Hand-over after the visit to the toy importer, for the design office.

They want a remote control robot dinosaur: a raptor on two legs, for children from five, to sell as a gift at 100,000 a year. It has to drive and spin on the spot, turn its head at least 25° each way, open its mouth at least 25° and wag its tail at least 15° each way. It should also have light in its eyes, make sounds and hear a clap.

It lives on household floors, with dust, hair and rugs. It should do at least 0.4 m/s on a smooth floor and cross a 5 mm floor strip. When it is switched off it must come to rest without landing on its face.

Children will hold it while it moves. A hand pushing with 5 N on the snout or the tail tip must not break anything, and the mouth must not pinch.

Shelf space limits it to 600 mm long, 230 mm wide and 350 mm high. It may weigh 1 kg at most, ready to play.

Two things are fixed. The importer supplies its own infrared handset, which must reach the toy from in front and from behind. Its approvals cover a 3.7 V lithium supply charged from 5 V USB, so we use that. A charge must give half an hour of play.

Toy safety is to EN 71 and EN 62115.

Factory cost should stay under 22 US dollars, packed.

We are a general toy maker. We have plastics moulding, printing, spraying, presswork, wire forming and hand assembly in house. Outside suppliers offer die casting, turned parts, sheet metal, rubber, textiles, circuit boards, motors and batteries.

---

**1. What the floor and the child ask for**

I budget 900 g, so the weight is 0.9 × 9.81 = 8.8 N. Three cases set the sizes.
- **The floor strip.** On a 65 mm wheel, a 5 mm edge lies √(32.5² − 27.5²) = 17.3 mm ahead of the axle. Lifting the toy over it takes 8.8 × 17.3 = 152 N mm, or 0.076 N m a wheel.
- **Speed.** 0.4 m/s needs 0.4 / (π × 0.065) = 2 turns a second, about 118 rpm.
- **The hand.** 5 N on the snout, 120 mm ahead of the neck's axis, is 0.6 N m. No small gear train should have to hold that.

**2. Two legs, and how they stay up**

- Stepping legs lose. With 60 mm steps, 0.4 m/s means nearly seven steps a second, with driven hips and ankles.
- A trailing third wheel works, but it is always on the floor and spoils the raptor's stance.
- I put one driven wheel in each foot and let the toy balance. That adds an inertial sensor, which isn't in the model yet, and two optical sensors a wheel, which count the turns and give their direction.

I expect it to stand leaning back about 11°. Switched off, it tips forward about 13° from the upright pose onto its claws, or back about 34° onto a spur behind each foot.

**3. A motor that fits over the tyre**

The width limit shapes the foot. A 25 mm motor in line with the axle, outboard of the tyre, would make the toy about 235 mm wide over its foot trim. Instead three gear pairs climb in line from the axle and put the motor 45.3 mm above it. Its can clears the tyre by 45.3 − 7.55 − 32.5 = 5.2 mm, and the toy stays 205 mm wide.

The pairs are 10:36, 12:40 and 12:40, which is 40:1. The first two alone would give 12:1. Even at its 6 mN m stall the motor would then deliver only 0.072 N m before losses, which is too little for the strip.

- **Torque.** 3.7 V at 9,000 rpm means 3.9 mN m per ampere. At the driver's 1.25 A limit that is 4.9 × 40 = 0.20 N m, or about 0.14 N m if each pair passes 90 %.
- **Last pair.** The tooth force is 0.14 / 0.016 = 8.8 N. I use module 0.8 there and module 0.5 in the faster pairs.
- **Axle.** It is 4 mm steel in two sintered bronze bushes. A rib in the inner leg shell cradles the gear case and takes the wheel's load.

**4. One motor for head and tail**

Two hobby servos would be simple, but the cost aim speaks against them. One more motor of the wheel type drives a worm and a spur pair, 36 × 50/12 = 150:1, and these turn a crank of 6 mm throw. One long link runs forward to a 12 mm lever on the neck and another back to an 18.5 mm lever on the tail. The head swings 29° one way and 31° the other, and the tail 20° each way.

A spring-loaded dog clutch sits between the last gear and the crank. It should slip at about 0.15 N m, an estimate still to be tested. The link force at that torque is 0.15 / 0.006 = 25 N. At dead centre a hand can't turn the crank. Stops in the torso, just beyond the working swing, take an outward push there. A push back toward the middle loads the links, with 5 × 120 / 10.3 = 58 N at the neck and 5 × 210 / 14.2 = 74 N at the tail. The clutch plate is nylon because it slides on an acetal gear.

The neck post is hollow, with a 9 mm bore for the head's lead and its plug.

**5. A mouth that closes softly**

A small bought gear motor turns an eccentric right round, so it has no end stop to hit. The cam only pushes the jaw open, to 28°. A light spring closes it, so a trapped finger feels the spring and not the motor. The horns are soft PVC, as they stick up toward a child's face.

**6. Seeing the handset from both ends**

Infrared receivers sit behind a dark polycarbonate visor in the head and under a blue polycarbonate dome on the back. The eyes are lamp matrices behind smoked lenses. A microphone sits behind a hole in the forehead strip and a speaker in the chest.

**7. Power within one cell**

The current limits are 1.25 A for each wheel, 1 A for neck and tail and 0.3 A for the jaw. The 3.3 V converter takes 0.4 A and speaker and dome 0.3 A. That makes 4.5 A against the cell's 5 A peak. The 1 Ah cell sits low in the belly behind a door with two captive screws.

**8. Materials and tools at 100,000 a year**

A 20,000 dollar mould adds 0.20 dollars to each toy in the first year. One for each of the 90 moulded shapes would add 18 dollars, so shapes of one material and colour must share moulds. With up to six to a mould that takes about 23 moulds, or 4.60 dollars, and almost everything is injection moulded.
- **Shells and trim:** ABS, mostly 1.4 to 1.8 mm thick. Torso and head split on the middle plane, each leg 68 mm out from it, and the tail segments along their length. Most pieces then leave a plain two-part mould. Only the upper arms, horns and neck post need a slide.
- **Gears, links, crank, neck post and tail joints:** acetal, for low friction without bearings.
- **Jaw lever:** polycarbonate, as a ribbed beam 14 mm wide.
- **Tyres:** TPE, stretched over a ridge on the hub.
- **Blue trim:** separate ABS pieces, sprayed before assembly, so the white shells need no masking round them.
- **Bought:** motors, cell, speaker, microphone, optical sensors, worm, bushes, pins, connectors and 68 thread-forming screws in two diameters.

**9. Leads that plug in while things are open**

Every lead is a finished harness, and no two sockets on the main board are alike. The leads to the speaker and the right hip have service loops, so the right torso half can stand off while they are plugged in. Each leg plugs in at its hip, under the thigh cover.

**10. Order of assembly**

1. Spray the trim. Press the pinions and axle gears on their shafts, close the gear cases and press on the hubs.
2. Screw each drive into its inner leg shell, add the spur and close the leg.
3. Build the arms, the tail segments, the head halves and the neck and tail gearbox.
4. Lay main board, battery box, gearbox with its links, neck post and dome in the left torso half. Plug in the leads and close the right half.
5. Fit flanks with arms, then legs, hip plugs and thigh covers.
6. Close the head on the neck post. Add visor, crown, jaw and tail.
7. Fit the cell and its door, and test every motion.

For service, the cell comes out through the belly. Cheek plates and knee discs hide screws, so they are bedded on an adhesive that peels.

**11. Check against the brief**

- **Size, 600 × 230 × 350 mm:** met, at 522 × 205 × 310 mm, or 526 mm long with the tail straight. Leaning back in balance it stands about 320 mm high.
- **Mass, 1 kg:** the budget is 900 g and may run about 5 % over; to be weighed.
- **0.4 m/s:** met by calculation, 0.51 m/s at 150 rpm, two thirds of the free 9,000 / 40 = 225 rpm.
- **5 mm strip:** 0.14 N m against 0.076 N m. The foot's underside clears the floor by about 7 mm at the expected lean. To be tested.
- **Rugs:** drive and balance on pile aren't shown; to be tested.
- **Head, mouth and tail travel:** met for mouth and tail, with 28° against 25° and 20° against 15°. The linkage gives the head 29° on its shorter side, but play in pins, bearings and the head's seat may take over 3° of that, so its 25° is to be tested; if it falls short, the neck's lever must be shorter and its stops set wider.
- **Resting when off:** the angles keep its face off the floor, but only if the arms bear the fall. With the arms raised to their forward stop it tips over its toes onto its claws. These lie 177 mm ahead of the toes and 105 mm above them, so they touch at 31°; the open jaw, 175 mm ahead and 160 mm up, would touch only at 42°. That landing falls on the shoulders' stop pins, which need a drop test. With the arms down it lands on its claws; whether the shoulders' friction holds them there is to be tested.
- **5 N hand:** to be tested. One weak spot is the 5.5 mm boss at the last tail joint, at 5 × 79 / 16 = 25 MPa. ABS yields near 40 MPa, but the boss's sharp root may double the stress and needs a fillet. Links and pins must be worked out for the loads in section 4.
- **No pinching:** to be tested, also between jaw and chest, where the motor closes the gap as the mouth opens; its force there must be worked out.
- **Half an hour:** 1 Ah allows a mean of 2 A; to be tested.
- **Handset from front and rear:** receivers face both ways; range to be tested.
- **3.7 V cell, 5 V USB:** met. The 0.3 A charger needs over three hours, and the motors stay off meanwhile.
- **Spin, eyes, sound and clap:** provided; to be tested.
- **EN 71 and EN 62115:** to be tested.
- **Cost, 22 dollars:** not costed; parts, labour and packing must be priced before moulds are ordered. Brushed motors, the shared neck and tail drive and two-part moulds serve it.

Still open: the clutch may slip anywhere from 0.12 N m greased to 0.17 N m dry, so its grease and spring must be settled. The gear cases are closed but not sealed against hair and dust, and need a guard at the axle. The slide switch is the only hard stop, and it works a MOSFET; a cut-off for when that fails short must be worked out.

design.py (build123d, millimetres) builds the pieces and their assembly, and ends with product, the parts list, where each made piece names the folder of its shop programs. Part 1 of 4:

FILE: design.py
"""A remote-controlled robot raptor on two driven wheels. Injection-moulded shells, screwed together.

The wheel axle lies at x = 0, the snout points to -x and the robot's left side is -y.
Side pieces are drawn as seen from the left, (x, height), with local Z pointing outward; right-hand ones are mirrored in XY.
"""

import math
from bisect import bisect
from functools import cache
from itertools import accumulate

from build123d import *


# ---------------------------------------------------------------- moulding and fastening
WALL = 1.8
SKIN = 1.4  # panels that lie on a shell, and small cases
SEAM = 0.1  # glue gap, and the play of trapped pieces
PLAY = 0.3  # of a moulded pivot, on its diameter
TIGHT, SNUG = 0.06, 0.02  # of a press fit, on its diameter; of a steel pin in ABS
RIB = 1.3
LEAD = 0.4  # the lead-in of a socket or a peg
LINE_W, LINE_DEPTH = 0.6, 0.4  # panel lines
DRAFT = math.tan(math.radians(0.7))
LEAN = math.tan(math.radians(2))  # of a sculpted shell at its parting line
SCREW, SCREW_L, HIP_SCREW_L, SMALL_SCREW, SMALL_SCREW_L, TENON_SCREW_L = 2.6, 8, 10, 2.2, 6.5, 9.5  # thread-forming
PILOT, CLEAR, WELL, BOSS, PILLAR = 2, 2.9, 5.6, 5.5, 8
SMALL_PILOT, SMALL_CLEAR, SMALL_WELL, SMALL_BOSS, SMALL_PILLAR = 1.7, 2.5, 4.8, 4.8, 7
SEAT = 1.6  # plastic under a screw's head
WASHER, BIG_WASHER, KEEPER = (2.7, 6, 0.5), (3.2, 9, 0.8), (SMALL_SCREW, 4.8, 0.5)  # ISO 7089 M2.5, ISO 7093 M3, and the washer that keeps a screw captive
PEG, PEG_L, PEG_BOSS = 4, 4, 7  # of trim and of trapped units
DOWEL, DOWEL_BOSS, CRUSH = 6, 8.6, 0.1  # the hollow pegs that line two halves up; the height of a crush rib
BOARD_T = 1.2

# A sculpted body is rows of: place, bottom, top, height of the widest line, half width, fullness below and above that line (2 is an ellipse).
# Each of its ends closes over a depth, with a fullness across and one in height. W is a distance from the robot's middle plane.
# ---------------------------------------------------------------- torso
TORSO = [(-133, 186, 215, 201, 24, 2, 3.2), (-119, 167, 216, 193, 29.5, 2, 3.2), (-104, 151, 216, 185, 35, 2.1, 3), (-88, 140, 216.5, 178, 41, 2.2, 2.5),
         (-68, 132, 220, 174, 47, 2.2, 2.3), (-42, 127, 227, 173, 50, 2.3, 2.3), (-15, 126, 230, 174, 51, 2.4, 2.4), (10, 130, 230.5, 177, 50, 2.5, 2.6),
         (35, 144, 231, 185, 46, 2.5, 2.6), (60, 161, 234, 195, 38, 2.5, 2.6), (80, 176, 239, 203, 32, 2.6, 2.8), (99, 186, 242, 208, 28, 2.6, 2.8)]
TORSO_ENDS = (19, 2, 3), (8, 2, 2.5)
BELLY = [(-135, 100), (110, 100), (110, 178), (80, 186), (69, 197, 2), (40, 177), (-63, 176), (-92, 184), (-115, 211), (-122, 205), (-98.5, 177), (-100, 161),
         (-135, 157)]
SHOULDER = (-80, 168)
SOCKET_D, SOCKET_DRUM_D, SOCKET_W, SOCKET_HUB_W, SOCKET_T = 44, 29, 50.5, 45.2, 3
HIP = [(-28, 150, 8), (39, 150, 8), (43, 217, 22), (7, 217, 24), (-23, 184, 40)]
HIP_W = 54
HIP_SCREWS, HIP_SPIGOT_W, HIP_WAY = [(-9, 190), (14, 199), (8, 158)], 56.5, (-10, 170)
HIP_SOCKET, HIP_SOCKET_W, HIP_PANEL = (17.5, 6), (43, 58), (49.3, 51.3)  # JST SM, 6 ways
HIP_PLUG, HIP_PLUG_W, HIP_PITCH = (15.3, 3.8), (50, 66), 2.5
BACK_LINES = [(-42, 224), (-52, 218.5), (-62, 212), (-75, 202), (-86, 190)], [(25, 229.2), (34, 224.5), (46, 218.5)]
RUMP_NOTCH = [(94.5, 238), (101, 232), (101, 246), (94.5, 246)]
DOME_AT, DOME_TILT, DOME_L, DOME_W, DOME_H = (-11, 231), 3, 58, 36, 6
DOME_BOSS_X, DOME_BOARD_Z, DOME_BOARD = 13, -7, (34, 18)
RUMP_DISC, RUMP_DISC_D, RUMP_DISC_W = (82, 199), 24, 30.5
RUMP_STUD = 78, 28, 15, 4  # place, length, width, height
THROAT_SCREW = (-123, 197)
TORSO_SCREWS, TORSO_PEGS = [(-78, 148), (10, 140), (30, 189), (67, 185)], [(-62, 213), (45, 223)]
NECK_SHELF, YOKE_SHELVES, SHELF = 190.3, (188.5, 224), 1.6
NECK_STOPS, NECK_STOP_R, NECK_STOP_D, TAIL_STOP = (-32, 29.6), 14, 6, 21  # just beyond the swing that the crank gives
SPEAKER_AT, SPEAKER_W, SPEAKER_D, SPEAKER_H = (-53, 158), 29, 28, 5
BOX_X, BOX_L, BOX_W, BOX_Z, BOX_H = -27.5, 59, 36, 125.5, 13.5  # battery box
BOX_PEG_X, BOX_PEG_Z, BOX_SCREW_X, DOOR_STEP = 13, 12.3, 25.2, 1.9
BOX_WINDOW = -16, -10, 22, 12.5  # through which finger and thumb reach the cell's plug
CELL, CELL_PAD = (42, 30, 8), (30, 20, 4)  # pouch cell 803040, and the foam that presses on it
MAIN_BOARD = [(-58, 145.5, 2), (32.5, 145.5, 2), (62, 166.2, 2), (52, 181, 2), (39, 173, 2), (-58, 173, 2)]
MAIN_BOARD_W, MAIN_SCREWS, MAIN_RESTS = 2.2, [(-53, 150.5), (22, 168.5), (52, 174)], [(-46, 162), (-10, 159.5)]
PORT_AT, PORT_TILT, USB_X, SWITCH_X = (44.3, 153.8), 35, -5, 10  # under the tail
PLUGS = {"head": (-42, 168.5, 6, 1), "body": (-27, 168.5, 5, 2), "right leg": (-9, 168.5, 7, 2), "left leg": (-4, 150, 6, 2), "dome": (32.5, 168.5, 4, 2),
         "speaker": (-52, 168.5, 2, 2)}  # place, pins and pitch of JST SH and PH; no two are alike
CELL_PLUG, CELL_PLUG_PITCH, CELL_PLUG_L, CELL_PLUG_H = (-28, 160.5), 3.96, 16.5, 3.5  # JST VH, which opens toward the battery door
PLUG_H, SMALL_PLUG_H = 8, 4.5  # JST PH and SH

# ---------------------------------------------------------------- head
HEAD = [(-228, 220.5, 238, 227, 17.5, 4.2, 2), (-215, 220.5, 246, 227, 21.5, 4.2, 2), (-200, 221, 256, 228, 26.5, 4.2, 2),
        (-182, 221.5, 267, 230, 32, 4.2, 2.1),
        (-165, 221.5, 276, 233, 36, 4.2, 2.2), (-148, 218.3, 283, 238, 39, 3.8, 2.2), (-130, 218, 285.5, 242, 39.5, 3.4, 2.3),
        (-108, 218, 280, 245, 38, 3.2, 2.7),
        (-84, 218, 271, 245, 34, 3, 2.7)]
HEAD_ENDS = (14, 2, 2), (24, 2, 2.6)
NECK_X, NECK_TOP, HEAD_FLOOR = -108, 216, 218
JAW_AT, JAW_OPEN, JAW_WIDE = (-130, 222), 22, 28  # as drawn, and at its widest
CHEEK_PLATE_D, CHEEK_D, CHEEK_W, CHEEK_T, CHEEK_PEG = 32.5, 28, 34, 2.2, 11
VISOR = [(-240, 229), (-172, 243.5, 2), (-160, 267, 2), (-160, 295), (-240, 295)]
VISOR_TAPER, VISOR_AT, VISOR_TILT = 0.07, (-188, 263.5), 25
NOSTRIL, NOSTRIL_D = (-213, 15.5), 13
CROWN = [(-141, 295), (-125, 275, 10), (-104, 265, 5), (-70, 270), (-70, 295)]
EYE_AT, EYE_TILT, EYE_PITCH, EYE_DOT, EYE_GRID = (-140, 258), 8, 3.6, 2.7, (7, 5)
EYE = [(-15, -13, 8), (14, -13, 11), (15, 12, 11), (-13.5, 12.5, 7)]
EYE_BOARD = [(-15, -11.5, 2), (15, -11.5, 2), (21.5, -9.5, 2), (21.5, -2, 2), (14, 11.2, 3), (-14, 11.2, 3), (-21.5, -2, 2), (-21.5, -9.5, 2)]
EYE_BOARD_W, EYE_GUIDE_W, EYE_SCREWS, EYE_TABS = 21.7, 22.8, [(-18.3, -6), (18.3, -6)], (11, 30)
LENS_T, LEDGE, LEDGE_DEPTH, CROWN_LEDGES, CROWN_LEDGE_W = 1.1, 2, 3.1, (-104, 281.5), 8  # the ledges on which the head's panels lie
BROW = [(-184, -4.5, 2), (-136, -12, 2), (-136, 12, 2), (-184, 4.5, 2)]  # the forehead strip, from above
BROW_H, MIC_X, MIC_HOLE = 2.3, -159.5, 2.6
MIC_D, MIC_H, MIC_BOSS, MIC_SEAT = 4, 1.5, 6.6, 2.5
CHEEK_LINE = [(-141, 238.3), (-157, 233.5), (-168, 227.5), (-186, 225.5)]
HEAD_SCREWS = [(-96.5, 234), (-140.5, 230)]
HEAD_SHELF, SNOUT_PEG = 226, (-205, 229)
HEAD_BOARD_AT, HEAD_BOARD_W, HEAD_EARS, HEAD_EAR_W = (-182, 241), 22, (-13.5, -4.5), 25.5  # it stands upright and faces forward
PARTITION_Z, PARTITION_T, PARTITION_PEG_W = 3.6, 1.2, 17
HEAD_PLUGS = {"main": ((0, 9), 0, 6), "left eye": ((11, -2), 0, 3), "right eye": ((-11, -2), 0, 3), "jaw": ((7, -10), 0, 5),
              "microphone": ((-6, -10), 0, 2)}  # place, turn and pins
HORN_AT, HORN_W, HORN_TILT = (-110, 277.5), 19, 40
HORN = [(-9, -11, 13.5, 1, 6, 2.6, 2.4), (3, -11, 13.5, 1, 6, 2.6, 2.4), (13, -7, 15, 2, 6, 2.6, 2.4), (23, -5, 11, 2, 5.4, 2.6, 2.4),
        (29, -5, 8, 1, 4.9, 2.6, 2.4), (36, -6.2, 6.2, 0, 4.9, 2.6, 2.4)]
HORN_TIP = [(33, -6.7, 7.7, 0.5, 5.7, 2.6, 2.4), (37, -7.2, 7, 0, 5.7, 2.6, 2.4), (41, -7.5, 6, -0.5, 5.5, 2.6, 2.4)]
HORN_SOCKET_X = -4  # where the crown's socket for a horn begins
HORN_ENDS = None, (4, 2.5, 2.5)
HORN_CORE = (-10, 3.8, -7.5, 11), (13, 3.3, -4.2, 10.4), (24, 2.6, -2.4, 7), (37, 2.2, -2, 3)  # place, half width, from and to
JAW_RIM = -5.5  # under the hinge
JAW = [(x, bottom, JAW_RIM + 5, JAW_RIM, half, 2.6, 2) for x, bottom, half in ((-94, -16, 18), (-76, -16.5, 21), (-55, -17, 24), (-30, -21, 27.5),
                                                                               (2, -25, 28.5))]
JAW_ENDS = (16, 2.2, 2.4), None
THROAT = (0, 15, 32.9), (-8, 15, 33), (-13.5, 45, 65), (-30, 45, 65.3)  # the jaw's clearance round the turning neck: height, centre, radius
TEETH = [(-46, 19, 9, 7), (-57.5, 17.5, 8, 7), (-68, 16, 7, 8), (-78.5, 13.8, 10, 16), (-87.3, 4.4, 5.5, 70)]  # x, y, length, turn
TOOTH_W, TOOTH_H = 3.2, 3.3

# ---------------------------------------------------------------- jaw drive
JAW_MOTOR_AT, JAW_MOTOR_W, JAW_SENSOR_R = (-109, 253), 3.5, 11
N20_W, N20_H, N20_GEARS, N20_L, N20_SHAFT, N20_FLAT, N20_SHAFT_L = 12, 10, 9, 24, 3, 2.5, 10  # N20 gear motor
CAM_R, CAM_T, CAM_HUB, CAM_BEARING_W = 10.8, 3.6, 6, 3
CAM_AT = JAW_MOTOR_AT[0] - JAW_AT[0], JAW_MOTOR_AT[1] - JAW_AT[1]  # from the jaw's hinge
CAM_THROW = CAM_AT[1] * math.sin(math.radians(JAW_WIDE / 2))
PAD_BACK = CAM_AT[0] * math.cos(math.radians(JAW_WIDE / 2)) - CAM_R
LEVER_T, LEVER_W, LEVER_FOOT, LEVER_PEG, HEAD_PEG, SPRING_PEG_D = 4.4, 14, (-36, -22, -16.5), (11.5, 20), (-94, 244), 2.6
JAW_PIN, JAW_PIN_L, JAW_PIN_PLAY = 3, 32, 0.15
JAW_SPRING_D, JAW_SPRING_WIRE, JAW_SPRING_FREE, JAW_SPRING_W = 4.5, 0.4, 16, -5.5

# ---------------------------------------------------------------- legs
WHEEL_D, TYRE_W, WHEEL_W = 65, 12, 78
LEG_SPLIT = 68
POD = [(-33, 10.5, 4), (23, 10.5, 8), (47, 34, 8), (47, 95, 48), (-53, 95, 50), (-53, 36, 5)]
TYRE_SLOT = [(-27.5, 5), (27.5, 5), (38, 18.5), (31, 25.5), (-27.5, 16)]
TOE_LINE = (-47.8, 29.4)
POD_OUT, POD_IN = ((90, 0.5), (96.6, 7.5), (96.9, 10), (98.5, 10.8)), ((56, 0.3), (HIP_W, 1.8))  # W and inset
POD_ROOM = (89.3, 2.3), (94.9, 8.4), (95.1, 11.4), (96.7, 12.4)  # the inside of the pod's outer half, which follows its step a wall apart
BAND, BAND_DEPTH = (38, 48), 0.6
SHIN = [(-12, 80), (40, 80), (18, 107, 10), (43, 146, 50), (43, 203, 20), (8, 203, 10), (-30, 153, 20), (-32, 119, 50)]
SHIN_OUT, SHIN_IN = ((75, 0.2), (82, 5)), ((60, 0.2), (HIP_W, 3))
THIGH = [(-39, 104), (46, 104), (46, 216, 36), (-4, 216, 29), (-35, 177, 70)]
THIGH_OUT, THIGH_IN = ((75, 0.2), (88, 13)), ((62, 0.2), (HIP_W, 5))
COVER = [(-50, 156), (-21, 142.5, 2), (-16, 114, 17), (24, 114, 18), (19.5, 153, 20), (23, 192, 8), (50, 224), (-50, 230)]
KNEE, KNEE_D = (4, 136), 27
STUD_AT, STUD_D = (31.3, 183), 17
FOOT_CAP_AT, FOOT_CAP_D, FOOT_CAP_H = (0, 43), 27, 4.5
HEEL, HEEL_D, HEEL_W = (41, 72), 9, 86
LEG_SCREWS = [((-40, 33), 86), ((-6, 104), 73), ((31, 160), 73)]  # place and W of the joint
SPUR = [(28, 56.3, 5), (37.7, 60, 5), (30.3, 79.5, 2), (52, 79, 5), (63, 68, 4), (80, 56, 2), (85, 62, 2), (62, 85, 10), (48, 90, 10), (18.8, 90, 3),
        (18.8, 80.6, 6)]
SPUR_T, SPUR_BALL, SPUR_BALL_D = 11, (84, 59), 16
SPUR_PEGS, CUP = [(24, 81.5), (31, 63)], 1.5  # the pegs that carry its root, and the cups that line the leg's halves up

# ---------------------------------------------------------------- wheel drive, drawn from the axle
MOTOR_D, MOTOR_FLATS, MOTOR_L, MOTOR_TABS, MOTOR_BOSS, MOTOR_SHAFT, MOTOR_SHAFT_L = 20.1, 15.1, 25, 3, 6.1, 2, 9  # 130 motor
MODULE, LAST_MODULE, SHIFT = 0.5, 0.8, 0.3
MOTOR_TEETH, FIRST_TEETH, PINION_TEETH, SECOND_TEETH, AXLE_TEETH = 10, 36, 12, 40, 40
SECOND_Y = LAST_MODULE * (AXLE_TEETH + PINION_TEETH) / 2
FIRST_Y = SECOND_Y + MODULE * (SECOND_TEETH + PINION_TEETH) / 2
MOTOR_Y = FIRST_Y + MODULE * (FIRST_TEETH + MOTOR_TEETH) / 2
CASE = [(-17.6, -17.6, 17.4), (17.6, -17.6, 17.4), (17.6, 10, 10), (11.3, 22, 5), (11.3, 53, 5), (-11.3, 53, 5), (-11.3, 22, 5), (-17.6, 10, 10)]
CASE_W, PLATE_W, PLATE_T, CRADLE_W = HIP_W + WALL, 66.4, 1.9, 63  # the case's back, the motor plate's inner face and thickness, the rim of the leg's cradle
AXLE_GEAR_W, SECOND_W, FIRST_W, FACE = 57.5, 60.9, 63.8, 2.4
GATE_R, GATE_GROOVE = 3, (1.6, 0.6)  # the first gear's mould gate; width and depth of the motor plate's groove in which its vestige runs free
CASE_SCREWS, CASE_EARS = ([(x, y) for a, y in rows for x in (-a, a)] for rows in (((20.8, 0), (14.8, 45)), ((16.3, 33), (19.7, -11.4))))
AXLE, AXLE_L, AXLE_COLLAR, GEAR_PIN, GEAR_PIN_L, LONG_PIN_L = 4, 30, (6, 1), 2, 14, 16
BUSH_D, BUSH_L, BUSH_FLANGE = 7, 4, (9, 1)
AXLE_W, PIN_CHAMFER = WHEEL_W + TYRE_W / 2 - AXLE_L, 0.3
AXLE_RUN, AXLE_END = AXLE - 0.06, 3.6  # in the bushes; and in the hub, so that this end's knurl passes through a bush
RIM_D, RIDGE, STRETCH, HUB_GRIP, HUB_HOLES_R, HUB_HOLE = 57, 0.6, 0.025, 8, 21, 9.5
SENSOR, SENSOR_X, SENSOR_SUNK, ENCODER_R, ENCODER_HOLES = (10, 4.8, 2.5), 7.6, 0.5, 6, 8

# ---------------------------------------------------------------- neck and tail drive, drawn from the crank at the motor's height
CRANK_AT, CRANK_R, NECK_PHASE, TAIL_PHASE = (5, -11, 186), 6, 90, 125
WORM_D, WORM_L, WORM_WHEEL_TEETH, CLUTCH_TEETH, WORM_WHEEL_ANGLE = 5, 12, 36, 50, 143
GEARBOX = [(14.3, -14.3, 14), (14.3, 13, 10), (-3, 31.1, 4), (-47.8, 31.1, 1), (-47.8, 10.6, 1), (-24.5, 10.6, 1), (-24.5, -2, 6), (-13, -14.3, 8)]
GEARBOX_H, GEARBOX_SCREWS = 7.65, [(-36, 6.5), (8.6, 24.9), (-21.7, -11)]
GEARBOX_PEGS = [(x, GEARBOX[k][1] + hand * SKIN, hand) for x, k, hand in ((0, 0, -1), (-43.5, 4, -1), (-40, 2, 1), (-12, 2, 1))]  # root and side
WORM_MOTOR_X = -22.6
JOURNAL, JOURNAL_PLAY, CRANK_SHAFT, CRANK_SQUARE, CRANK_SQUARE_Z, ECCENTRIC_D = 8, 0.2, 6, 4, (-8, -4.5), 20.4
CLUTCH_Z, CLUTCH_D, CLUTCH_T, CLUTCH_DOGS, DOG_H, DOG_RAMP, DOG_R, LUG_W, LUG_L = 2.5, 11.4, 3, 4, 0.8, 30, (3.3, 4.7), 2.6, 2.8
CLUTCH_SPRING_D, CLUTCH_SPRING_WIRE, CLUTCH_SPRING_FREE, CAP_Z, CAP_D, CAP_T = 9, 0.9, 12, -7.4, 11.6, 2
LINK_T, LINK_W, LINK_RIB, LINK_PIN, LINK_EYE, TAIL_LINK_Z, NECK_LINK_Z = 2.5, 7, 1.6, 4.8, 9, 195.7, 200.3
NECK_LEVER, NECK_LEVER_W, NECK_JOURNAL, NECK_BORE, NECK_SQUARE, NECK_POST_TOP = 12, 8, 12, 9, 12, 228.4
TAIL_LEVER, LEVER_ANGLE, YOKE_D, YOKE_JOURNAL, TONGUE_Z, TONGUE_T, TONGUE_W, TONGUE_HOLE = 18.5, -112, 8, 6, 207.5, 3, 12, 32
SPINE_W, SPINE_H = 3.2, 8  # the rib on the tongue that carries the tail

# ---------------------------------------------------------------- arms, drawn along X from the shoulder and from the elbow
ARM_W, ARM_TILT, ARM_L = 61, 5, 59
ARM_RANGE = -55, 20  # the forward stop keeps a raised arm out of the open jaw's sweep
SHOULDER_ROWS = [(-14.5, -15, 15, 0, 9.6, 2.6, 2.6), (2, -15.5, 15.5, 0, 9.8, 2.6, 2.6), (14, -13.6, 13.6, 0, 9.6, 2.7, 2.7),
                 (27, -11.4, 11.4, 0, 9.1, 2.8, 2.8), (46, -11.4, 11.4, 0, 9.1, 2.8, 2.8)]
SHOULDER_ENDS = (15, 2.4, 2), None
SHOULDER_END, SHOULDER_POINT = 31, 44
SHOULDER_HUB_D, SHOULDER_HUB_T, SHOULDER_PEG, O_RING, O_RING_SQUEEZED = 24, 2.4, 6, 2, 1.6
STOP_R, STOP_D, STOP_PLAY, WRIST_PEG = 9, 4, 0.5, 6
UPPER_ARM = [(x, -9.5, 9.5, 0, 7.2, 2.8, 2.8) for x in (20, 40, ARM_L + 2)]
UPPER_ARM_ENDS = None, (4, 3, 3)
COLLAR_H = 8
FOREARM_TILT, FOREARM_L = 46, 70
ELBOW_BEND = 90 - ARM_TILT - FOREARM_TILT
FOREARM = [(-18, -12, 9, -8, 9, 2.6, 2.4), (-4, -12, 12, -6, 10.5, 2.6, 2.4), (12, -12.5, 14, -2, 11, 2.4, 2.4), (32, -10.5, 14.5, 2, 9.5, 2.4, 2.4),
           (54, -6.5, 12.5, 3, 7, 2.6, 2.6),
           (76.5, -6, 6.5, 0, 5, 3, 3)]
FOREARM_ENDS = None, (6.5, 4, 2)
PLATE = [(-30, -10), (-4, -5.5), (12, -1.5), (26, 5, 10), (54, 9.5, 6), (59, 13.5), (59, 25), (-30, 25)]
FOREARM_SCREWS, TENON_PEG, TENON_T = [(23, -3.5), (46, -1)], (9, -3.5), 3.2
FINGER = [(-5, 0), (-4.5, -23), (3, -27, 1), (22, -28, 1.5), (7, -18), (4, -17, 1), (5, 0)]
PALM = [(-7, -5.5, 0.5), (-7, -21, 4), (-1, -25, 1), (13, -22.5, 1.2), (6, -18.5, 1), (-1, -20.5, 1), (-3.3, -18, 1), (-3.3, -7.5, 0.5)]
WRIST_D, KNUCKLE, KNUCKLE_D, CLAW_IN, CLAW_OUT = 13, (0, -23.5), 12.5, 6.2, 10.3

# ---------------------------------------------------------------- tail, drawn along X from its root
TAIL_X, TAIL_SWING, TAIL_PLAY = 88, -12, 12
TAIL_JOINTS = 68, 131
TAIL = ([(13.5, 189, 243, 209, 26, 2.6, 3), (45, 202.5, 244, 214.5, 22, 2.6, 3), (77, 210, 244, 220, 18, 2.6, 3)],
        [(78.3, 211, 244, 222, 17.5, 2.6, 3), (105, 214, 241.5, 222, 15, 2.6, 3), (138, 213.5, 236, 222, 12, 2.6, 3)],
        [(139, 213, 235.5, 223, 12, 2.6, 3), (172, 208, 226.5, 215.5, 9, 2.6, 3), (210, 202, 211.5, 207, 5.5, 2.6, 3)])
TAIL_ENDS = ((13, 2, 4), (6, 2, 4)), ((7, 2, 4), (5, 2, 4)), ((5, 2, 4), (5, 2.5, 2.5))
STRIPS = ([(22, 201, 1), (57, 212.5, 1), (59, 226, 1), (27.5, 218, 1)], [(84.5, 217, 1), (123.5, 218, 1), (124.5, 228, 1), (89, 229.5, 1)],
          [(144, 217.5, 1), (199, 206, 1), (203, 210, 1), (147, 226.5, 1)])
TAIL_WALLS = WALL, WALL, SKIN
STRIP_T, STRIP_RIBS = 1.3, 5
TAIL_DISC_D, TAIL_PLATE_D, TAIL_PLATE_T = (16, 10), (19, 12.5), 1.2
TAIL_COLLARS = 26, 87, 146  # the lines behind the segments' noses
TAIL_STUDS = (61, 23, 12, 4), (123, 20, 10, 3)  # place, length, width, height
HINGE_L, HINGE_W, HINGE_T, HINGE_Z, HINGE_H, HINGE_PIVOT = 20, 8, 2.4, (219.8, 221.2), (13, 7.5), (7, BOSS)  # the links between the segments


# ================================================================ drawing aids
SIDE = Rot(90, 0, 0)  # stands a side piece up
UPRIGHT = SIDE.inverse()  # lays an upright piece among side pieces
CUT, KEEP = Mode.SUBTRACT, Mode.INTERSECT
LOW = Align.CENTER, Align.CENTER, Align.MIN


def polar(radius, degrees, centre=(0, 0)):
    return centre[0] + radius * math.cos(math.radians(degrees)), centre[1] + radius * math.sin(math.radians(degrees))


def moved(points, x, y):
    return [(p[0] + x, p[1] + y, *p[2:]) for p in points]


def oblong(x0, y0, x1, y1, radius=0):
    return [(x0, y0, radius), (x1, y0, radius), (x1, y1, radius), (x0, y1, radius)]


def centred(size, radius):
    return oblong(-size[0] / 2, -size[1] / 2, size[0] / 2, size[1] / 2, radius)


def outline(points, z=0, inset=0):
    """A closed outline through corners (x, y, radius), anticlockwise, drawn in by inset."""
    spots = [Vector(p[0], p[1], z) for p in points]
    ways = [(b - a).normalized() for a, b in zip(spots, spots[1:] + spots[:1])]
    corners = []
    for point, spot, before, after in zip(points, spots, ways[-1:] + ways, ways):
        turn = math.atan2(before.cross(after).Z, before.dot(after))
        inward = Vector(0, 0, 1).cross(before + after).normalized()
        spot += inward * (inset / math.cos(turn / 2))
        if len(point) > 2 and point[2]:
            radius = max(point[2] - math.copysign(1, turn) * inset, 0.3)
            reach = radius * math.tan(abs(turn) / 2)
            corners.append((spot - before * reach, spot + inward * math.copysign(radius / math.cos(turn / 2) - radius, turn), spot + after * reach))
        else:
            corners.append((spot,))
    edges = []
    for corner, following in zip(corners, corners[1:] + corners[:1]):
        if len(corner) == 3:
            edges.append(Edge.make_three_point_arc(*corner))
        edges.append(Edge.make_line(corner[-1], following[0]))
    return Wire(edges)


def slab(points, *levels):
    """An outline lofted straight through levels (z, inset): draft, chamfers and steps."""
    return Solid.make_loft([outline(points, z, inset) for z, inset in levels], ruled=True)


def drafted(points, z0, z1, inset=0, slope=DRAFT):
    """An outline at z0 that grows toward z1; a negative slope shrinks it."""
    return slab(points, (z0, inset), (z1, inset - slope * abs(z1 - z0)))


def prism(points, z0, z1, inset=0):
    return Solid.extrude(Face(outline(points, z0, inset)), (0, 0, z1 - z0))


def post(at, d, z0, z1, slope=DRAFT):
    """A round boss or core pin, d across at z0, that grows toward z1."""
    base, high = Plane((*at, z0), z_dir=(0, 0, z1 - z0)), abs(z1 - z0)
    return Solid.make_cone(d / 2, d / 2 + slope * high, high, base) if slope else Solid.make_cylinder(d / 2, high, base)


def bore(at, d, z0, z1):
    return post(at, d, z0, z1, 0)


def socket(at, d, z0, z1, slope=0, lead=LEAD):
    """A hole from its mouth at z0, with a lead-in; it narrows by slope."""
    r, way = d / 2, math.copysign(1, z1 - z0)
    return Pos(*at) * turned([(0, z0), (r + lead, z0), (r, z0 + way * abs(lead)), (r - slope * abs(z1 - z0), z1), (0, z1)])


def peg(at, d, z0, z1, slope=DRAFT):
    """A post with a lead-in at its tip, z0."""
    return socket(at, d, z0, z1, -slope, -LEAD)


def pilot(at, d, z0, z1):
    """A screw's pilot hole from its mouth at z0, drafted about its size."""
    return socket(at, d + 0.1, z0, z1, DRAFT, 0.3)


def rod(start, end, d):
    way = Vector(end) - Vector(start)
    return Solid.make_cylinder(d / 2, way.length, Plane(start, z_dir=way))


def below(z=0, size=900):
    return Solid.make_box(size, size, size, Plane((-size / 2, -size / 2, z - size)))


def turned(profile):
    """A profile (radius, z) revolved about Z."""
    return Solid.revolve(Face(Wire.make_polygon([(r, 0, z) for r, z in profile])), 360, Axis.Z)


def oval(*levels):
    """Ellipses (z, half length, half width), lofted straight."""
    return Solid.make_loft([Wire([Edge.make_ellipse(a, b, Plane.XY.offset(z))]) for z, a, b in levels], ruled=True)


def hexagon(centre, d, turn=0):
    return [polar(d / 2, turn + 60 * k, centre) for k in range(6)]


def bar(start, end, width):
    """The outline of a bar with round ends between two points."""
    way = math.degrees(math.atan2(end[1] - start[1], end[0] - start[0]))
    return [(*polar(width / math.sqrt(2), way + turn, at), width / 2 - 0.05) for at, turn in ((start, 135), (start, 225), (end, -45), (end, 45))]


def panel_line(points, floor, z0, z1):
    """The groove that a line through points cuts in a skin, down to the body floor."""
    spots = [Vector(p) for p in points]
    sides = [Vector(0, 0, 1).cross(b - a).normalized() for a, b in zip(spots, spots[1:])]
    aside = [(a + b).normalized() * LINE_W / 2 for a, b in zip(sides[:1] + sides, sides + sides[-1:])]
    edge = [p - d for p, d in zip(spots, aside)] + [p + d for p, d in zip(spots, aside)][::-1]
    return drafted([(p.X, p.Y) for p in edge], z0, z1, 0.2).cut(floor)


def flipped(shape):
    return shape.mirror(Plane.XY)


def handed(shape, side):
    """The left-hand piece (1) as it is, or the right-hand one (-1)."""
    with BuildPart() as piece:
        add(shape if side > 0 else flipped(shape))
    return piece.part


def gear(module, teeth, shift, z0, z1, turn=0):
    """Involute spur teeth of 20 degrees, with a tooth at turn. Pinions are shifted out and wheels in; the wheel gives most of the backlash."""
    pressure, pitch = math.radians(20), module * teeth / 2
    base, root, tip = pitch * math.cos(pressure), pitch + module * (shift - 1.25), pitch + module * (shift + (0.85 if shift > 0 else 0.95))
    thick = module * (math.pi / 2 + 2 * shift * math.tan(pressure) - (0.05 if shift > 0 else 0.15))
    involute = lambda r: math.tan(a := math.acos(min(base / r, 1))) - a
    flank = [(r, math.degrees(thick / 2 / pitch + involute(pitch) - involute(r))) for r in (max(base, root), (max(base, root) + tip) / 2, tip)]
    edges, step = [], 360 / teeth
    for k in range(teeth):
        rise, fall = ([Vector(*polar(r, turn + k * step + way * a), z0) for r, a in flank[::-way]] for way in (-1, 1))
        floor = [Vector(*polar(root, turn + k * step + a), z0) for a in (flank[0][1], step - flank[0][1])] if base > root else []
        gap = [fall[-1], *floor, Vector(*polar(flank[0][0], turn + (k + 1) * step - flank[0][1]), z0)]
        edges += [Edge.make_three_point_arc(*rise), Edge.make_line(rise[-1], fall[0]), Edge.make_three_point_arc(*fall), *map(Edge.make_line, gap, gap[1:])]
    return Solid.extrude(Face(Wire(edges)), (0, 0, z1 - z0))


def fair(rows, x):
    """The sizes at x, and their slopes, on smooth curves through the rows that never overshoot them."""
    k = min(max(bisect([r[0] for r in rows], x) - 1, 0), len(rows) - 2)
    step = rows[k + 1][0] - rows[k][0]
    t, sizes, slopes = (x - rows[k][0]) / step, [], []
    for i in range(1, len(rows[0])):
        rates = [(b[i] - a[i]) / (b[0] - a[0]) for a, b in zip(rows, rows[1:])]
        p, q = (2 * u * v / (u + v) if u * v > 0 else 0 for u, v in ((rates[max(k - 1, 0)], rates[k]), (rates[k], rates[min(k + 1, len(rates) - 1)])))
        square, cube = 3 * rates[k] - 2 * p - q, p + q - 2 * rates[k]
        sizes.append(rows[k][i] + step * t * (p + t * (square + t * cube)))
        slopes.append(p + t * (2 * square + 3 * t * cube))
    return sizes, slopes


def stations(rows, ends, wall):
    """The sections of a sculpted body, wall inside its skin, closer together where it turns."""
    first, last = (r[0] + way * (wall if end else -wall) for r, way, end in zip((rows[0], rows[-1]), (1, -1), ends))
    fine = []
    for k in range(8, 393):
        x = first + (last - first) * (1 - math.cos(math.pi * k / 400)) / 2
        (bottom, top, level, half, *full), slope = fair(rows, x)
        down, up, half = (size - wall * math.hypot(1, slope[i]) for size, i in ((level - bottom, 0), (top - level, 1), (half, 3)))
        tilt = 0
        for end, inside, way in zip(ends, (x - first, last - x), (1, -1)):
            if end and inside < end[0] - wall:
                u = 1 - inside / (end[0] - wall)
                across, high = ((1 - u ** power) ** (1 / power) for power in end[1:])
                down, up, half, tilt = down * high, up * high, half * across, way * u * LEAN
        fine.append((x, level, down, up, half, *full, tilt))
    gaps = [math.dist(a[:5], b[:5]) for a, b in zip(fine, fine[1:])]
    slants = [[math.atan2(b[j] - a[j], b[0] - a[0]) for j in (2, 3, 4)] for a, b in zip(fine, fine[1:])]
    pitch = [1 / max(16 / (last - first), min(3 * max(abs(p - q) for p, q in zip(a, b)) / gap, 0.7))
             for a, b, gap in zip(slants, slants[1:] + slants[-1:], gaps)]
    for order in (range(len(gaps)), range(len(gaps))[::-1]):  # the pitch changes gradually
        for i, j in zip(order, order[1:]):
            pitch[j] = min(pitch[j], pitch[i] + 0.18 * gaps[j])
    run = [0, *accumulate(gap / step for gap, step in zip(gaps, pitch))]
    count = math.ceil(run[-1])
    return [fine[min(bisect(run, run[-1] * k / count), len(fine) - 1) - (k == 0)] for k in range(count + 1)]


def quarter(wide, high, fullness, lean, past):
    """Poles (across, along the pull) of a quarter section, from just past the parting line to its crest."""
    k = (2 ** (-1 / fullness) - 0.5) / 0.375
    poles = [complex(wide, 0), complex(wide - min(lean * k * high, wide * (1 - k) / 2), k * high), complex(k * wide, high), complex(0, high)]
    for n in (3, 2, 1):
        poles[:n] = [a - past * (b - a) for a, b in zip(poles[:n], poles[1:])]
    return poles


def sculpt(rows, ends, wall=0, side=1, upright=False):
    """A smooth body along X, wall inside its skin (outside, if negative). side 1 or -1: that half and a little more; 0: whole.
    It is parted in its middle plane and Y is its height; or, upright, it is parted at its widest line and Z is its height."""
    wires, past = [], 0.06 + 0.015 * wall if side else 0
    sections = stations(rows, ends, wall)
    for i, (x, level, down, up, half, full_down, full_up, tilt) in enumerate(sections):
        a, b = sections[max(i - 1, 0)], sections[min(i + 1, len(sections) - 1)]
        lean = LEAN * min(math.hypot(1, max(abs(b[j] - a[j]) for j in ((4,) if upright else (2, 3))) / (b[0] - a[0])), 3)
        edges, rim = [], []
        for pull in [side] if side else [1, -1]:
            for hand in (pull, -pull):
                upper = (pull if upright else hand) > 0
                size, fullness = (up, full_up) if upper else (down, full_down)
                poles = quarter(half, size, fullness, lean, past) if upright else quarter(size, half, fullness, lean, past)
                points = [Vector(x + tilt * p.imag * abs(side), hand * p.real + level * (not upright), pull * p.imag + level * upright) for p in poles]
                edges.append(Edge.make_bezier(*(points if hand == pull else points[::-1])))
                rim.append(points[0])
        wires.append(Wire(edges + [Edge.make_line(rim[1], rim[0])] * abs(side)))
    return Solid.make_loft(wires)


def width_at(rows, x, z):
    """Half the width of a sculpted body at a place and height."""
    bottom, top, level, half, full_down, full_up = fair(rows, x)[0]
    size, fullness = (top - level, full_up) if z > level else (level - bottom, full_down)
    return half * (1 - (abs(z - level) / size) ** fullness) ** (1 / fullness)


def depth_at(rows, at, d, wall):
    """How far from the middle a hole may run toward the skin and leave a wall."""
    return min(width_at(rows, *polar(d / 2 + wall / 2, a, at)) for a in range(0, 360, 45)) - wall


def height_at(rows, x, y=0):
    """The height of a sculpted body's top at a place and a distance from its middle."""
    bottom, top, level, half, full_down, full_up = fair(rows, x)[0]
    return level + (top - level) * (1 - (y / half) ** full_up) ** (1 / full_up)


@cache
def torso_skin(wall=0, side=1):
    return sculpt(TORSO, TORSO_ENDS, wall, side)


@cache
def head_skin(wall=0, side=1):
    return sculpt(HEAD, HEAD_ENDS, wall, side)


@cache
def jaw_skin(wall=0):
    return sculpt(JAW, JAW_ENDS, wall, -1, upright=True)


@cache
def shoulder_skin(wall=0):
    return sculpt(SHOULDER_ROWS, SHOULDER_ENDS, wall)


@cache
def forearm_skin(wall=0, side=1):
    return sculpt(FOREARM, FOREARM_ENDS, wall, side)


@cache
def tail_skin(n, wall=0, side=0):
    return sculpt(TAIL[n], TAIL_ENDS[n], wall, side, upright=True)


# ================================================================ where the units lie
DOME_FRAME = Pos(*DOME_AT) * Rot(0, 0, DOME_TILT) * UPRIGHT
PORT_FRAME = Pos(*PORT_AT) * Rot(0, 0, PORT_TILT)
VISOR_FRAME = Pos(*VISOR_AT) * Rot(0, 0, VISOR_TILT) * UPRIGHT
CROWN_FRAME = Pos(*HORN_AT) * Rot(0, 0, -HORN_TILT) * UPRIGHT
EYE_FRAME = Pos(*EYE_AT) * Rot(0, 0, EYE_TILT)
JAW_FRAME = Pos(*JAW_AT) * Rot(0, 0, JAW_OPEN)
ELBOW = Rot(0, 0, -ELBOW_BEND)  # the upper arm's direction, seen from the forearm
AXLE_AT = (0, WHEEL_D / 2)
MOTOR_W = PLATE_W + PLATE_T
INNER_BUSH_W, GEAR_PIN_W = CASE_W + SKIN + SEAM - BUSH_L, CASE_W + SEAM
# A wheel's two sensors are a quarter of a pitch out of step, to tell the direction.
ENCODER_EYES = [polar(ENCODER_R, 90 + way * (90 + 45 / ENCODER_HOLES), (0, FIRST_Y)) for way in (-1, 1)]
WHEEL_SENSORS = [(math.copysign(SENSOR_X, x), y) for x, y in ENCODER_EYES]
JAW_SENSOR_AT = JAW_MOTOR_AT[0] + JAW_SENSOR_R, JAW_MOTOR_AT[1]
WORM_WHEEL_AT = polar(MODULE * (CLUTCH_TEETH + PINION_TEETH) / 2, WORM_WHEEL_ANGLE)
WORM_Y = WORM_WHEEL_AT[1] + (MODULE * WORM_WHEEL_TEETH + WORM_D) / 2
NECK_CRANK_PIN, ECCENTRIC_AT = polar(CRANK_R, NECK_PHASE, CRANK_AT), polar(CRANK_R, TAIL_PHASE, CRANK_AT)
NECK_LEVER_PIN, TAIL_LEVER_PIN = (NECK_X, -NECK_LEVER), polar(TAIL_LEVER, TAIL_SWING + LEVER_ANGLE, (TAIL_X, 0))
EYE_DOTS = [((i - EYE_GRID[0] // 2) * EYE_PITCH, (j - EYE_GRID[1] // 2) * EYE_PITCH) for i in range(EYE_GRID[0]) for j in range(EYE_GRID[1])
            if 0 < i < EYE_GRID[0] - 1 or 0 < j < EYE_GRID[1] - 1]


def on(frame, *point):
    return tuple((frame * Pos(*point)).position)


def cam_angle(opening):
    """Where the cam's throw points when the jaw is so far open."""
    lean = opening - JAW_WIDE / 2
    across = CAM_AT[0] * math.cos(math.radians(lean)) + CAM_AT[1] * math.sin(math.radians(lean))
    return lean + math.degrees(math.acos(round((PAD_BACK + CAM_R - across) / CAM_THROW, 9)))


CAM_SHUT, CAM_WIDE = (round(cam_angle(opening) - cam_angle(JAW_OPEN)) for opening in (0, JAW_WIDE))
JAW_SPRING_ENDS = on(JAW_FRAME, *LEVER_PEG, JAW_SPRING_W), (*HEAD_PEG, JAW_SPRING_W)
JAW_SPRING_L = math.dist(*JAW_SPRING_ENDS) - SPRING_PEG_D
CLUTCH_SPRING_L = CLUTCH_Z - SEAM - CLUTCH_T - CAP_Z


# ================================================================ torso
def screw_well(at, seat, out, well=WELL, clear=CLEAR):
    """The well of a screw whose head bears at seat, open toward out, and its clearance hole."""
    return [post(at, well, seat, out), bore(at, clear, seat - math.copysign(SEAT + 1, out - seat), seat)]


def dowel_hollow(at, side, room):
    """The core of a lining-up boss; the left half's (1) has a socket for the right half's peg."""
    return [post(at, DOWEL - 2.1, -PEG_L, 60, -DRAFT) & room.fuse(below(1))] + [socket(at, DOWEL + 2 * SEAM + 0.1, 0, PEG_L + 0.5, DRAFT)] * (side > 0)


def dome_collar(wall=0):
    return DOME_FRAME * oval((-16 - wall, DOME_L / 2 + 16, DOME_W / 2 + 16), (1 - wall, DOME_L / 2 - 1, DOME_W / 2 - 1))


def belly_notches():
    """The openings for the battery box, the charging socket and the switch."""
    box = drafted(oblong(BOX_X - BOX_L / 2, BOX_Z - 8, BOX_X + BOX_L / 2, BOX_Z + 9.3), BOX_W / 2 + 2 * SEAM, -1, -2 * SEAM)
    return [box, *(PORT_FRAME * drafted(oblong(x - long / 2, -8, x + long / 2, 0.5), wide / 2, -1) for x, long, wide in ((USB_X, 12, 11), (SWITCH_X, 12, 9)))]


def torso_notches():
    """What opens the shell along its parting line."""
    dome = DOME_FRAME * oval((-3, DOME_L / 2 + SEAM, DOME_W / 2 + SEAM), (3, DOME_L / 2 + SEAM, DOME_W / 2 + SEAM))
    neck = rod((NECK_X, NECK_TOP - 4, 0), (NECK_X, NECK_TOP + 2, 0), NECK_JOURNAL + PLAY)
    stud = rod((RUMP_STUD[0], 232, 0), (RUMP_STUD[0], 242, 0), PEG + SEAM)
    stop = math.radians(TAIL_STOP)
    swing = (TORSO[-1][0] - 0.5 - TAIL_X) * math.tan(stop) + TONGUE_W / 2 / math.cos(stop)  # the slot's ends stop the tail
    tongue = drafted(oblong(TAIL_X + 6, TONGUE_Z - 0.5, TAIL_X + 14, TONGUE_Z + TONGUE_T + 0.5), swing, -1)
    spine = drafted(oblong(TAIL_X + 6, TONGUE_Z + 1, TAIL_X + 14, TONGUE_Z + TONGUE_T + SPINE_H + 0.5), 2 * SPINE_W, -1)
    return [dome, neck, stud, tongue, spine, drafted(RUMP_NOTCH, 7, -1), *belly_notches()]


def shelf(x0, x1, z, axis_x, hole):
    """A level rib with half a bearing in it."""
    return drafted(oblong(x0, z, x1, z + SHELF), -0.5, 50).cut(hole if isinstance(hole, Solid) else rod((axis_x, z - 2, 0), (axis_x, z + 4, 0), hole))


def unit_sockets(side):
    """Place and W of the sockets that hold the gearbox and the battery box by their pegs."""
    gearbox = [((CRANK_AT[0] + x, CRANK_AT[2]), abs(CRANK_AT[1] + y) + SEAM) for x, y, hand in GEARBOX_PEGS if hand == -side]
    return gearbox + [((BOX_X + x, BOX_Z + BOX_PEG_Z), BOX_W / 2 + SEAM) for x in (-BOX_PEG_X, BOX_PEG_X)]


def hip_outline(size, grown=0):
    return moved(centred((size[0] + 2 * grown, size[1] + 2 * grown), 0), *HIP_WAY)


def neck_stops():
    """The box on the neck's shelf whose walls stop the post's arm, so that a hand on the head can't load the link.."""
    x0, x1 = (NECK_X - NECK_STOP_R * math.sin(math.radians(a)) - math.copysign(NECK_STOP_D / 2, a) for a in NECK_STOPS[::-1])
    mouth, top = NECK_STOP_R - 5, NECK_LINK_Z + 1.5
    return drafted(oblong(x0 - WALL, NECK_SHELF + 0.4, x1 + WALL, top + WALL), mouth, 45).cut(
        drafted(oblong(x0, NECK_SHELF + SHELF - 0.4, x1, top), mouth, 46, -0.04, -DRAFT))


@cache
def torso_blank():
    """What the two halves share."""
    with BuildPart() as room:
        add([torso_skin(WALL), dome_collar(1.4 * WALL)])
        add(post(RUMP_DISC, RUMP_DISC_D + 3.5 + 2 * WALL, RUMP_DISC_W - WALL, 50), mode=CUT)
        add(post(RUMP_DISC, RUMP_DISC_D + 2 - 2 * WALL, RUMP_DISC_W - WALL, 12))
        add([post(at, PILLAR, -0.5, 60) for at in TORSO_SCREWS], mode=CUT)
        add([*(post(at, DOWEL_BOSS, -0.5, 40) for at in TORSO_PEGS), drafted(hip_outline(HIP_SOCKET, 2), HIP_PANEL[0] - 0.8, 60)], mode=CUT)
        add([shelf(NECK_X - 13, NECK_X + 13, NECK_SHELF, NECK_X, NECK_JOURNAL + PLAY), *(shelf(TAIL_X - 7, TAIL_X + 20, z, TAIL_X, YOKE_JOURNAL + PLAY)
                                                                                         for z in YOKE_SHELVES)], mode=CUT)
    with BuildPart() as half:
        add(torso_skin())
        add([panel_line(line, torso_skin(LINE_DEPTH), 5, 55) for line in BACK_LINES], mode=CUT)
        add(dome_collar())
        add(post(RUMP_DISC, RUMP_DISC_D + 3.5, RUMP_DISC_W, 50), mode=CUT)
        add([post(RUMP_DISC, RUMP_DISC_D + 2, RUMP_DISC_W, 10), *(post(at, PILLAR - 0.5, HIP_W - SKIN - SEAM, 35) for at in HIP_SCREWS)])
        add([drafted(hip_outline(HIP_SOCKET, 1.5), HIP_PANEL[1], 45), *(peg(at, BOSS, HIP_SPIGOT_W, 50) for at in HIP_SCREWS)])
        add(room.part, mode=CUT)
        add(below(), mode=CUT)
        add(torso_notches(), mode=CUT)
        add([post(SHOULDER, 13, 35, 55), drafted(hip_outline(HIP_SOCKET, SEAM), 46, 60, 0.04), bore(RUMP_DISC, PEG + SEAM, RUMP_DISC_W - WALL - 0.5, 40),
             *(pilot(at, PILOT, HIP_SPIGOT_W, 35) for at in HIP_SCREWS)], mode=CUT)
    return half.part

def make_torso(side):
    inside = torso_skin(WALL / 2)
    with BuildPart() as half:
        add(torso_blank())
        add([post(at, PEG_BOSS, w, 60) & inside for at, w in unit_sockets(side)])
        add([socket(at, PEG + 2 * SEAM, w, 60, DRAFT) & torso_skin(WALL + 0.2) for at, w in unit_sockets(side)], mode=CUT)
        if side > 0:
            add([post(THROAT_SCREW, BOSS, 0, 40) & inside, *(post(at, PILLAR - 1, MAIN_BOARD_W + BOARD_T, 60) & inside for at in MAIN_SCREWS)])
            add([post(at, WELL, SCREW_L + 0.5, 60) for at in TORSO_SCREWS] + [post(at, WELL - 1, MAIN_BOARD_W + SCREW_L + 1, 60) for at in MAIN_SCREWS],
                mode=CUT)
            add([pilot(THROAT_SCREW, PILOT, 0, depth_at(TORSO, THROAT_SCREW, PILOT, WALL) - 4),
                 *(pilot(at, PILOT, 0, 14) for at in TORSO_SCREWS + MAIN_SCREWS)], mode=CUT)
            add([(post(at, PILLAR, MAIN_BOARD_W + BOARD_T, 60) & inside).cut(post(at, PILLAR - 2 * RIB, MAIN_BOARD_W, 60, -DRAFT))
                 for at in MAIN_RESTS])  # back the board under its plugs
        else:
            add([post(THROAT_SCREW, PILLAR, 0, 40) & inside, post(SPEAKER_AT, SPEAKER_D + 2 * RIB + 2 * SEAM, SPEAKER_W - 2.5, 60) & inside])
            add([neck_stops() & inside, *(peg(at, DOWEL, -PEG_L, 0) for at in TORSO_PEGS)])
            add([tool for at in [THROAT_SCREW, *TORSO_SCREWS] for tool in screw_well(at, SEAT, 60)], mode=CUT)
            add([bore(SPEAKER_AT, SPEAKER_D + 2 * SEAM, 20, SPEAKER_W), post(SPEAKER_AT, SPEAKER_D - 2, SPEAKER_W, 60)], mode=CUT)
        add([tool for at in TORSO_PEGS for tool in dowel_hollow(at, side, torso_skin(WALL + 0.2))], mode=CUT)
    return handed(half.part, side)


def make_torso_left():
    return make_torso(1)


def make_torso_right():
    return make_torso(-1)


def flank_rooms(grown=0):
    """The hollows of the hip drum and the shoulder socket."""
    return [drafted(HIP, HIP_W - SKIN + grown, 25, SKIN - grown), post(SHOULDER, SOCKET_DRUM_D - 2 * WALL + 2 * grown, SOCKET_W - SOCKET_T + grown, 25)]


@cache
def flank_blank():
    with BuildPart() as edge:
        add([drafted(BELLY, -1, 60, slope=-DRAFT), post(SHOULDER, SOCKET_D - 1, 60, -1)])
        add(post(RUMP_DISC, RUMP_DISC_D + 3.6, -2, 61), mode=CUT)
    spare = math.degrees((STOP_PLAY / 2 - 0.02) / STOP_R)
    with BuildPart() as stop:  # the slots that end the arm's swing
        with BuildSketch(Plane.XY.offset(SOCKET_W - SOCKET_T - 0.1)):
            for middle in (-90 - ARM_TILT, 90 - ARM_TILT):
                SlotArc(Edge.make_three_point_arc(*(polar(STOP_R, middle + a, SHOULDER)
                                                    for a in (ARM_RANGE[0] + spare, sum(ARM_RANGE) / 2, ARM_RANGE[1] - spare))), STOP_D + STOP_PLAY)
        extrude(amount=SOCKET_T + 1, taper=-0.7)
    with BuildPart() as flank:
        add(torso_skin(-SKIN - SEAM))
        add(edge.part, mode=KEEP)
        add([drafted(HIP, HIP_W, 27), post(SHOULDER, SOCKET_DRUM_D, SOCKET_W, 27)])
        add(torso_skin(-SEAM), mode=CUT)
        add([below(), *flank_rooms(), *belly_notches()], mode=CUT)
        add(post(SHOULDER, SHOULDER_PEG + 5, SOCKET_HUB_W, SOCKET_W - 1))
        add([post(SHOULDER, SHOULDER_PEG + PLAY, SOCKET_HUB_W, 60), stop.part, prism(hip_outline(HIP_SOCKET, 0.4), 50, 60),
             *(bore(at, BOSS + PLAY, 50, 60) for at in HIP_SCREWS)], mode=CUT)
    return flank.part


def make_flank_left():
    """The black belly panel, with the shoulder socket, the neck strap and the hip drum."""
    return handed(flank_blank(), 1)


def make_flank_right():
    with BuildPart() as flank:
        add(flank_blank())
        add([drafted(bar((SPEAKER_AT[0] + x, SPEAKER_AT[1] - long), (SPEAKER_AT[0] + x, SPEAKER_AT[1] + long), 2), 35, 55)
             for x, long in ((-8, 4), (-4, 8), (0, 9), (4, 8), (8, 4))], mode=CUT)  # speaker grille
        add([post(at, WELL + 1, 15, 60) for at in TORSO_SCREWS], mode=CUT)  # the screwdriver's way to the torso's screws
    return handed(flank.part, -1)


def dome_body(wall=0):
    """Half of a flat ellipsoid."""
    stretch = Matrix([[DOME_L / 2 - wall, 0, 0, 0], [0, DOME_W / 2 - wall, 0, 0], [0, 0, DOME_H - wall, 0]])
    return Solid.make_sphere(1, angle1=0).transform_geometry(stretch)


def make_dome():
    a, b, under = DOME_L / 2, DOME_W / 2, -1.4 * WALL - 2 * SEAM
    with BuildPart() as dome:
        add([dome_body(), oval((under - 3, a + 2, b + 2), (under - 2, a + 2, b + 2), (under, a, b), (0, a, b))])
        add([dome_body(SKIN), oval((under - 4, a - SKIN + 0.2, b - SKIN + 0.2), (0, a - SKIN, b - SKIN))], mode=CUT)
        add([post((x, 0), SMALL_BOSS, DOME_BOARD_Z, 8) & dome_body(SKIN / 2).fuse(below()) for x in (-DOME_BOSS_X, DOME_BOSS_X)])
        add([pilot((x, 0), SMALL_PILOT, DOME_BOARD_Z, 3) for x in (-DOME_BOSS_X, DOME_BOSS_X)], mode=CUT)
    return dome.part


def make_battery_box():
    with BuildPart() as box:
        add(drafted(centred((BOX_L, BOX_W), 1.5), BOX_H, 0, slope=-DRAFT))
        add([prism(moved(centred((0.8 * PEG, BOX_W + 2 * PEG_L), 1.2), x, 0), 2 * BOX_PEG_Z - BOX_H, BOX_H) for x in (-BOX_PEG_X, BOX_PEG_X)])
        add(drafted(centred((BOX_L, BOX_W), 2.5), BOX_H - SKIN, -1, SKIN + 0.3), mode=CUT)
        add([post((x, 0), SMALL_BOSS + 1.4, DOOR_STEP + SKIN + KEEPER[2], BOX_H - 1) for x in (-BOX_SCREW_X, BOX_SCREW_X)])
        add([prism(oblong(*BOX_WINDOW, 2), BOX_H - 3, BOX_H + 1), *(pilot((x, 0), SMALL_PILOT, DOOR_STEP + SKIN + KEEPER[2], BOX_H - SKIN)
                                                                    for x in (-BOX_SCREW_X, BOX_SCREW_X))], mode=CUT)
    return box.part


def make_battery_door():
    """Its screws lie sunk in stepped tabs, and a washer behind each keeps it in the door."""
    edge = centred((BOX_L - 2 * SKIN - 0.6, BOX_W - 2 * SKIN - 0.6), 1)
    tabs = lambda wide, z0, z1: [prism(bar((way * BOX_SCREW_X, 0), (way * BOX_L, 0), wide), z0, z1) for way in (-1, 1)]
    with BuildPart() as door:
        add([prism(edge, 0, SKIN), *tabs(SMALL_WELL + 2.4, 0, DOOR_STEP + SKIN)])
        add(prism(edge, 0, BOX_H), mode=KEEP)
        add(tabs(SMALL_WELL, -1, DOOR_STEP), mode=CUT)
        with Locations((-BOX_SCREW_X, 0, BOX_H), (BOX_SCREW_X, 0, BOX_H)):
            Hole(SMALL_CLEAR / 2)
    return door.part


# ================================================================ blue trim
def disc(d, high, peg_d=PEG, peg_l=3):
    """A round-edged cap on a peg, lying on z = 0."""
    r = d / 2
    with BuildPart() as cap:
        with BuildSketch(Plane.XZ):
            with BuildLine():
                Polyline((r - 2, high), (0, high), (0, 0), (r, 0), (r - 0.05, high - 1.6))
                ThreePointArc((r - 0.05, high - 1.6), (r - 0.7, high - 0.5), (r - 2, high))
            make_face()
        revolve(axis=Axis.Z)
        if d > 12:
            add(post((0, 0), d - 4.5, high - 2, -1), mode=CUT)
        add(peg((0, 0), peg_d - 0.1, -peg_l, high - 1.5))
        if peg_d > PEG:
            add(post((0, 0), peg_d - 2.6, high - 2, -peg_l), mode=CUT)
    return cap.part


def engraved(cap, high, rings=(), lines=()):
    """Fine grooves in a cap's face: rings (centre, diameter) and lines (from, to)."""
    with BuildPart() as piece:
        add(cap)
        for centre, d in rings:
            add(Pos(*centre) * turned([(d / 2 - 0.3, high - 0.4), (d / 2 + 0.3, high - 0.4), (d / 2 + 0.55, high + 0.5), (d / 2 - 0.55, high + 0.5)]), mode=CUT)
        for start, end in lines:
            add(drafted(bar(start, end, 0.8), high - 0.35, high + 0.5, slope=0.15), mode=CUT)
    return piece.part


def make_cheek_disc():
    return engraved(disc(CHEEK_D, 3, peg_l=2), 3, [((0, 5), 8)], [((-3.9, 6), (-5, 10.5)), ((3.9, 6), (5, 10.5)), ((0, -5), (0, -11.5))])


def make_knee_disc():
    return engraved(disc(KNEE_D, 4, WELL + 0.3), 4, [((0, 0), 19), ((0, 0), 7)], [(polar(4.4, a), polar(8.6, a)) for a in (90, 210, 330)])


def make_thigh_stud():
    return engraved(disc(STUD_D, 4.5), 4.5, [((0, 0), 9)])


def make_rump_disc():
    return engraved(disc(RUMP_DISC_D, 3), 3, [((0, 0), 17), ((0, 0), 7)])


def make_tail_disc_large():
    return engraved(disc(TAIL_DISC_D[0], 2.4, peg_l=3 + TAIL_PLATE_T), 2.4, [((0, 0), 9)])


def make_tail_disc_small():
    return disc(TAIL_DISC_D[1], 2.2, peg_l=3 + TAIL_PLATE_T)


def tail_plate(d):
    """The white rim under a tail disc."""
    with BuildPart() as plate:
        Cylinder(d / 2, TAIL_PLATE_T, align=LOW)
        chamfer(plate.edges().sort_by(Axis.Z)[-1], 0.3)
        Hole((PEG + SEAM) / 2)
    return plate.part


def make_tail_plate_large():
    return tail_plate(TAIL_PLATE_D[0])


def make_tail_plate_small():
    return tail_plate(TAIL_PLATE_D[1])


def make_foot_cap():
    edge = hexagon((0, 0), FOOT_CAP_D, 0)
    with BuildPart() as cap:
        add(slab(edge, (0, 0), (1.2, 0.1), (FOOT_CAP_H, 5)))
        add(slab(edge, (-1, 1.8), (0.3, 1.9), (FOOT_CAP_H - 1.6, 6)), mode=CUT)
        add(post((0, 0), PEG - 0.1, -3, FOOT_CAP_H - 1))
        add(post((0, 0), PEG - 2.2, FOOT_CAP_H - 1.8, -3), mode=CUT)
        add(drafted(bar((-6, 0), (6, 0), 0.8), FOOT_CAP_H - 0.4, FOOT_CAP_H + 1, slope=0.25), mode=CUT)
    return cap.part


def stud_frame(rows, x):
    return Pos(x, 0, height_at(rows, x))


def stud(rows, under, x, long, wide, high):
    """A low, round-cornered stud that is bedded on the back's crest, with its origin there."""
    rise = Rot(0, -math.degrees(math.atan(fair(rows, x)[1][1])), 0)
    with BuildPart() as piece:
        add(rise * slab(centred((long - 2, wide - 1), 0.4 * wide), (-4, -1), (high - 2.2, 0.2), (high - 1.2, 0.9), (high - 0.5, 2.4)))
        add(stud_frame(rows, x).inverse() * under, mode=CUT)
        add(post((0, 0), PEG - 0.1, -2.5, 1))
        add(post((0, 0), PEG - 2.2, high - 2, -2.5, 0), mode=CUT)
    return piece.part


def make_rump_stud():
    return stud(TORSO, SIDE * torso_skin(-SEAM, 0), *RUMP_STUD)


def make_tail_stud_large():
    return stud(TAIL[0], tail_skin(0, -SEAM), *TAIL_STUDS[0])


def make_tail_stud_small():
    return stud(TAIL[1], tail_skin(1, -SEAM), *TAIL_STUDS[1])


# ================================================================ head
def visor_window(inset=0):
    return drafted(VISOR, -1, 45, inset, VISOR_TAPER)


def crown_window(inset=0):
    return drafted(CROWN, -1, 45, inset)


def ledge_band():
    """The parts of the head's wall that thicken into ledges under the visor and the crown.."""
    rear, front = CROWN_LEDGES
    return [visor_window(-LEDGE), *(crown_window(-LEDGE) & drafted(part, -1, 45) for part in (oblong(rear, 250, -60, 300), oblong(-150, front, -120, 300)))]
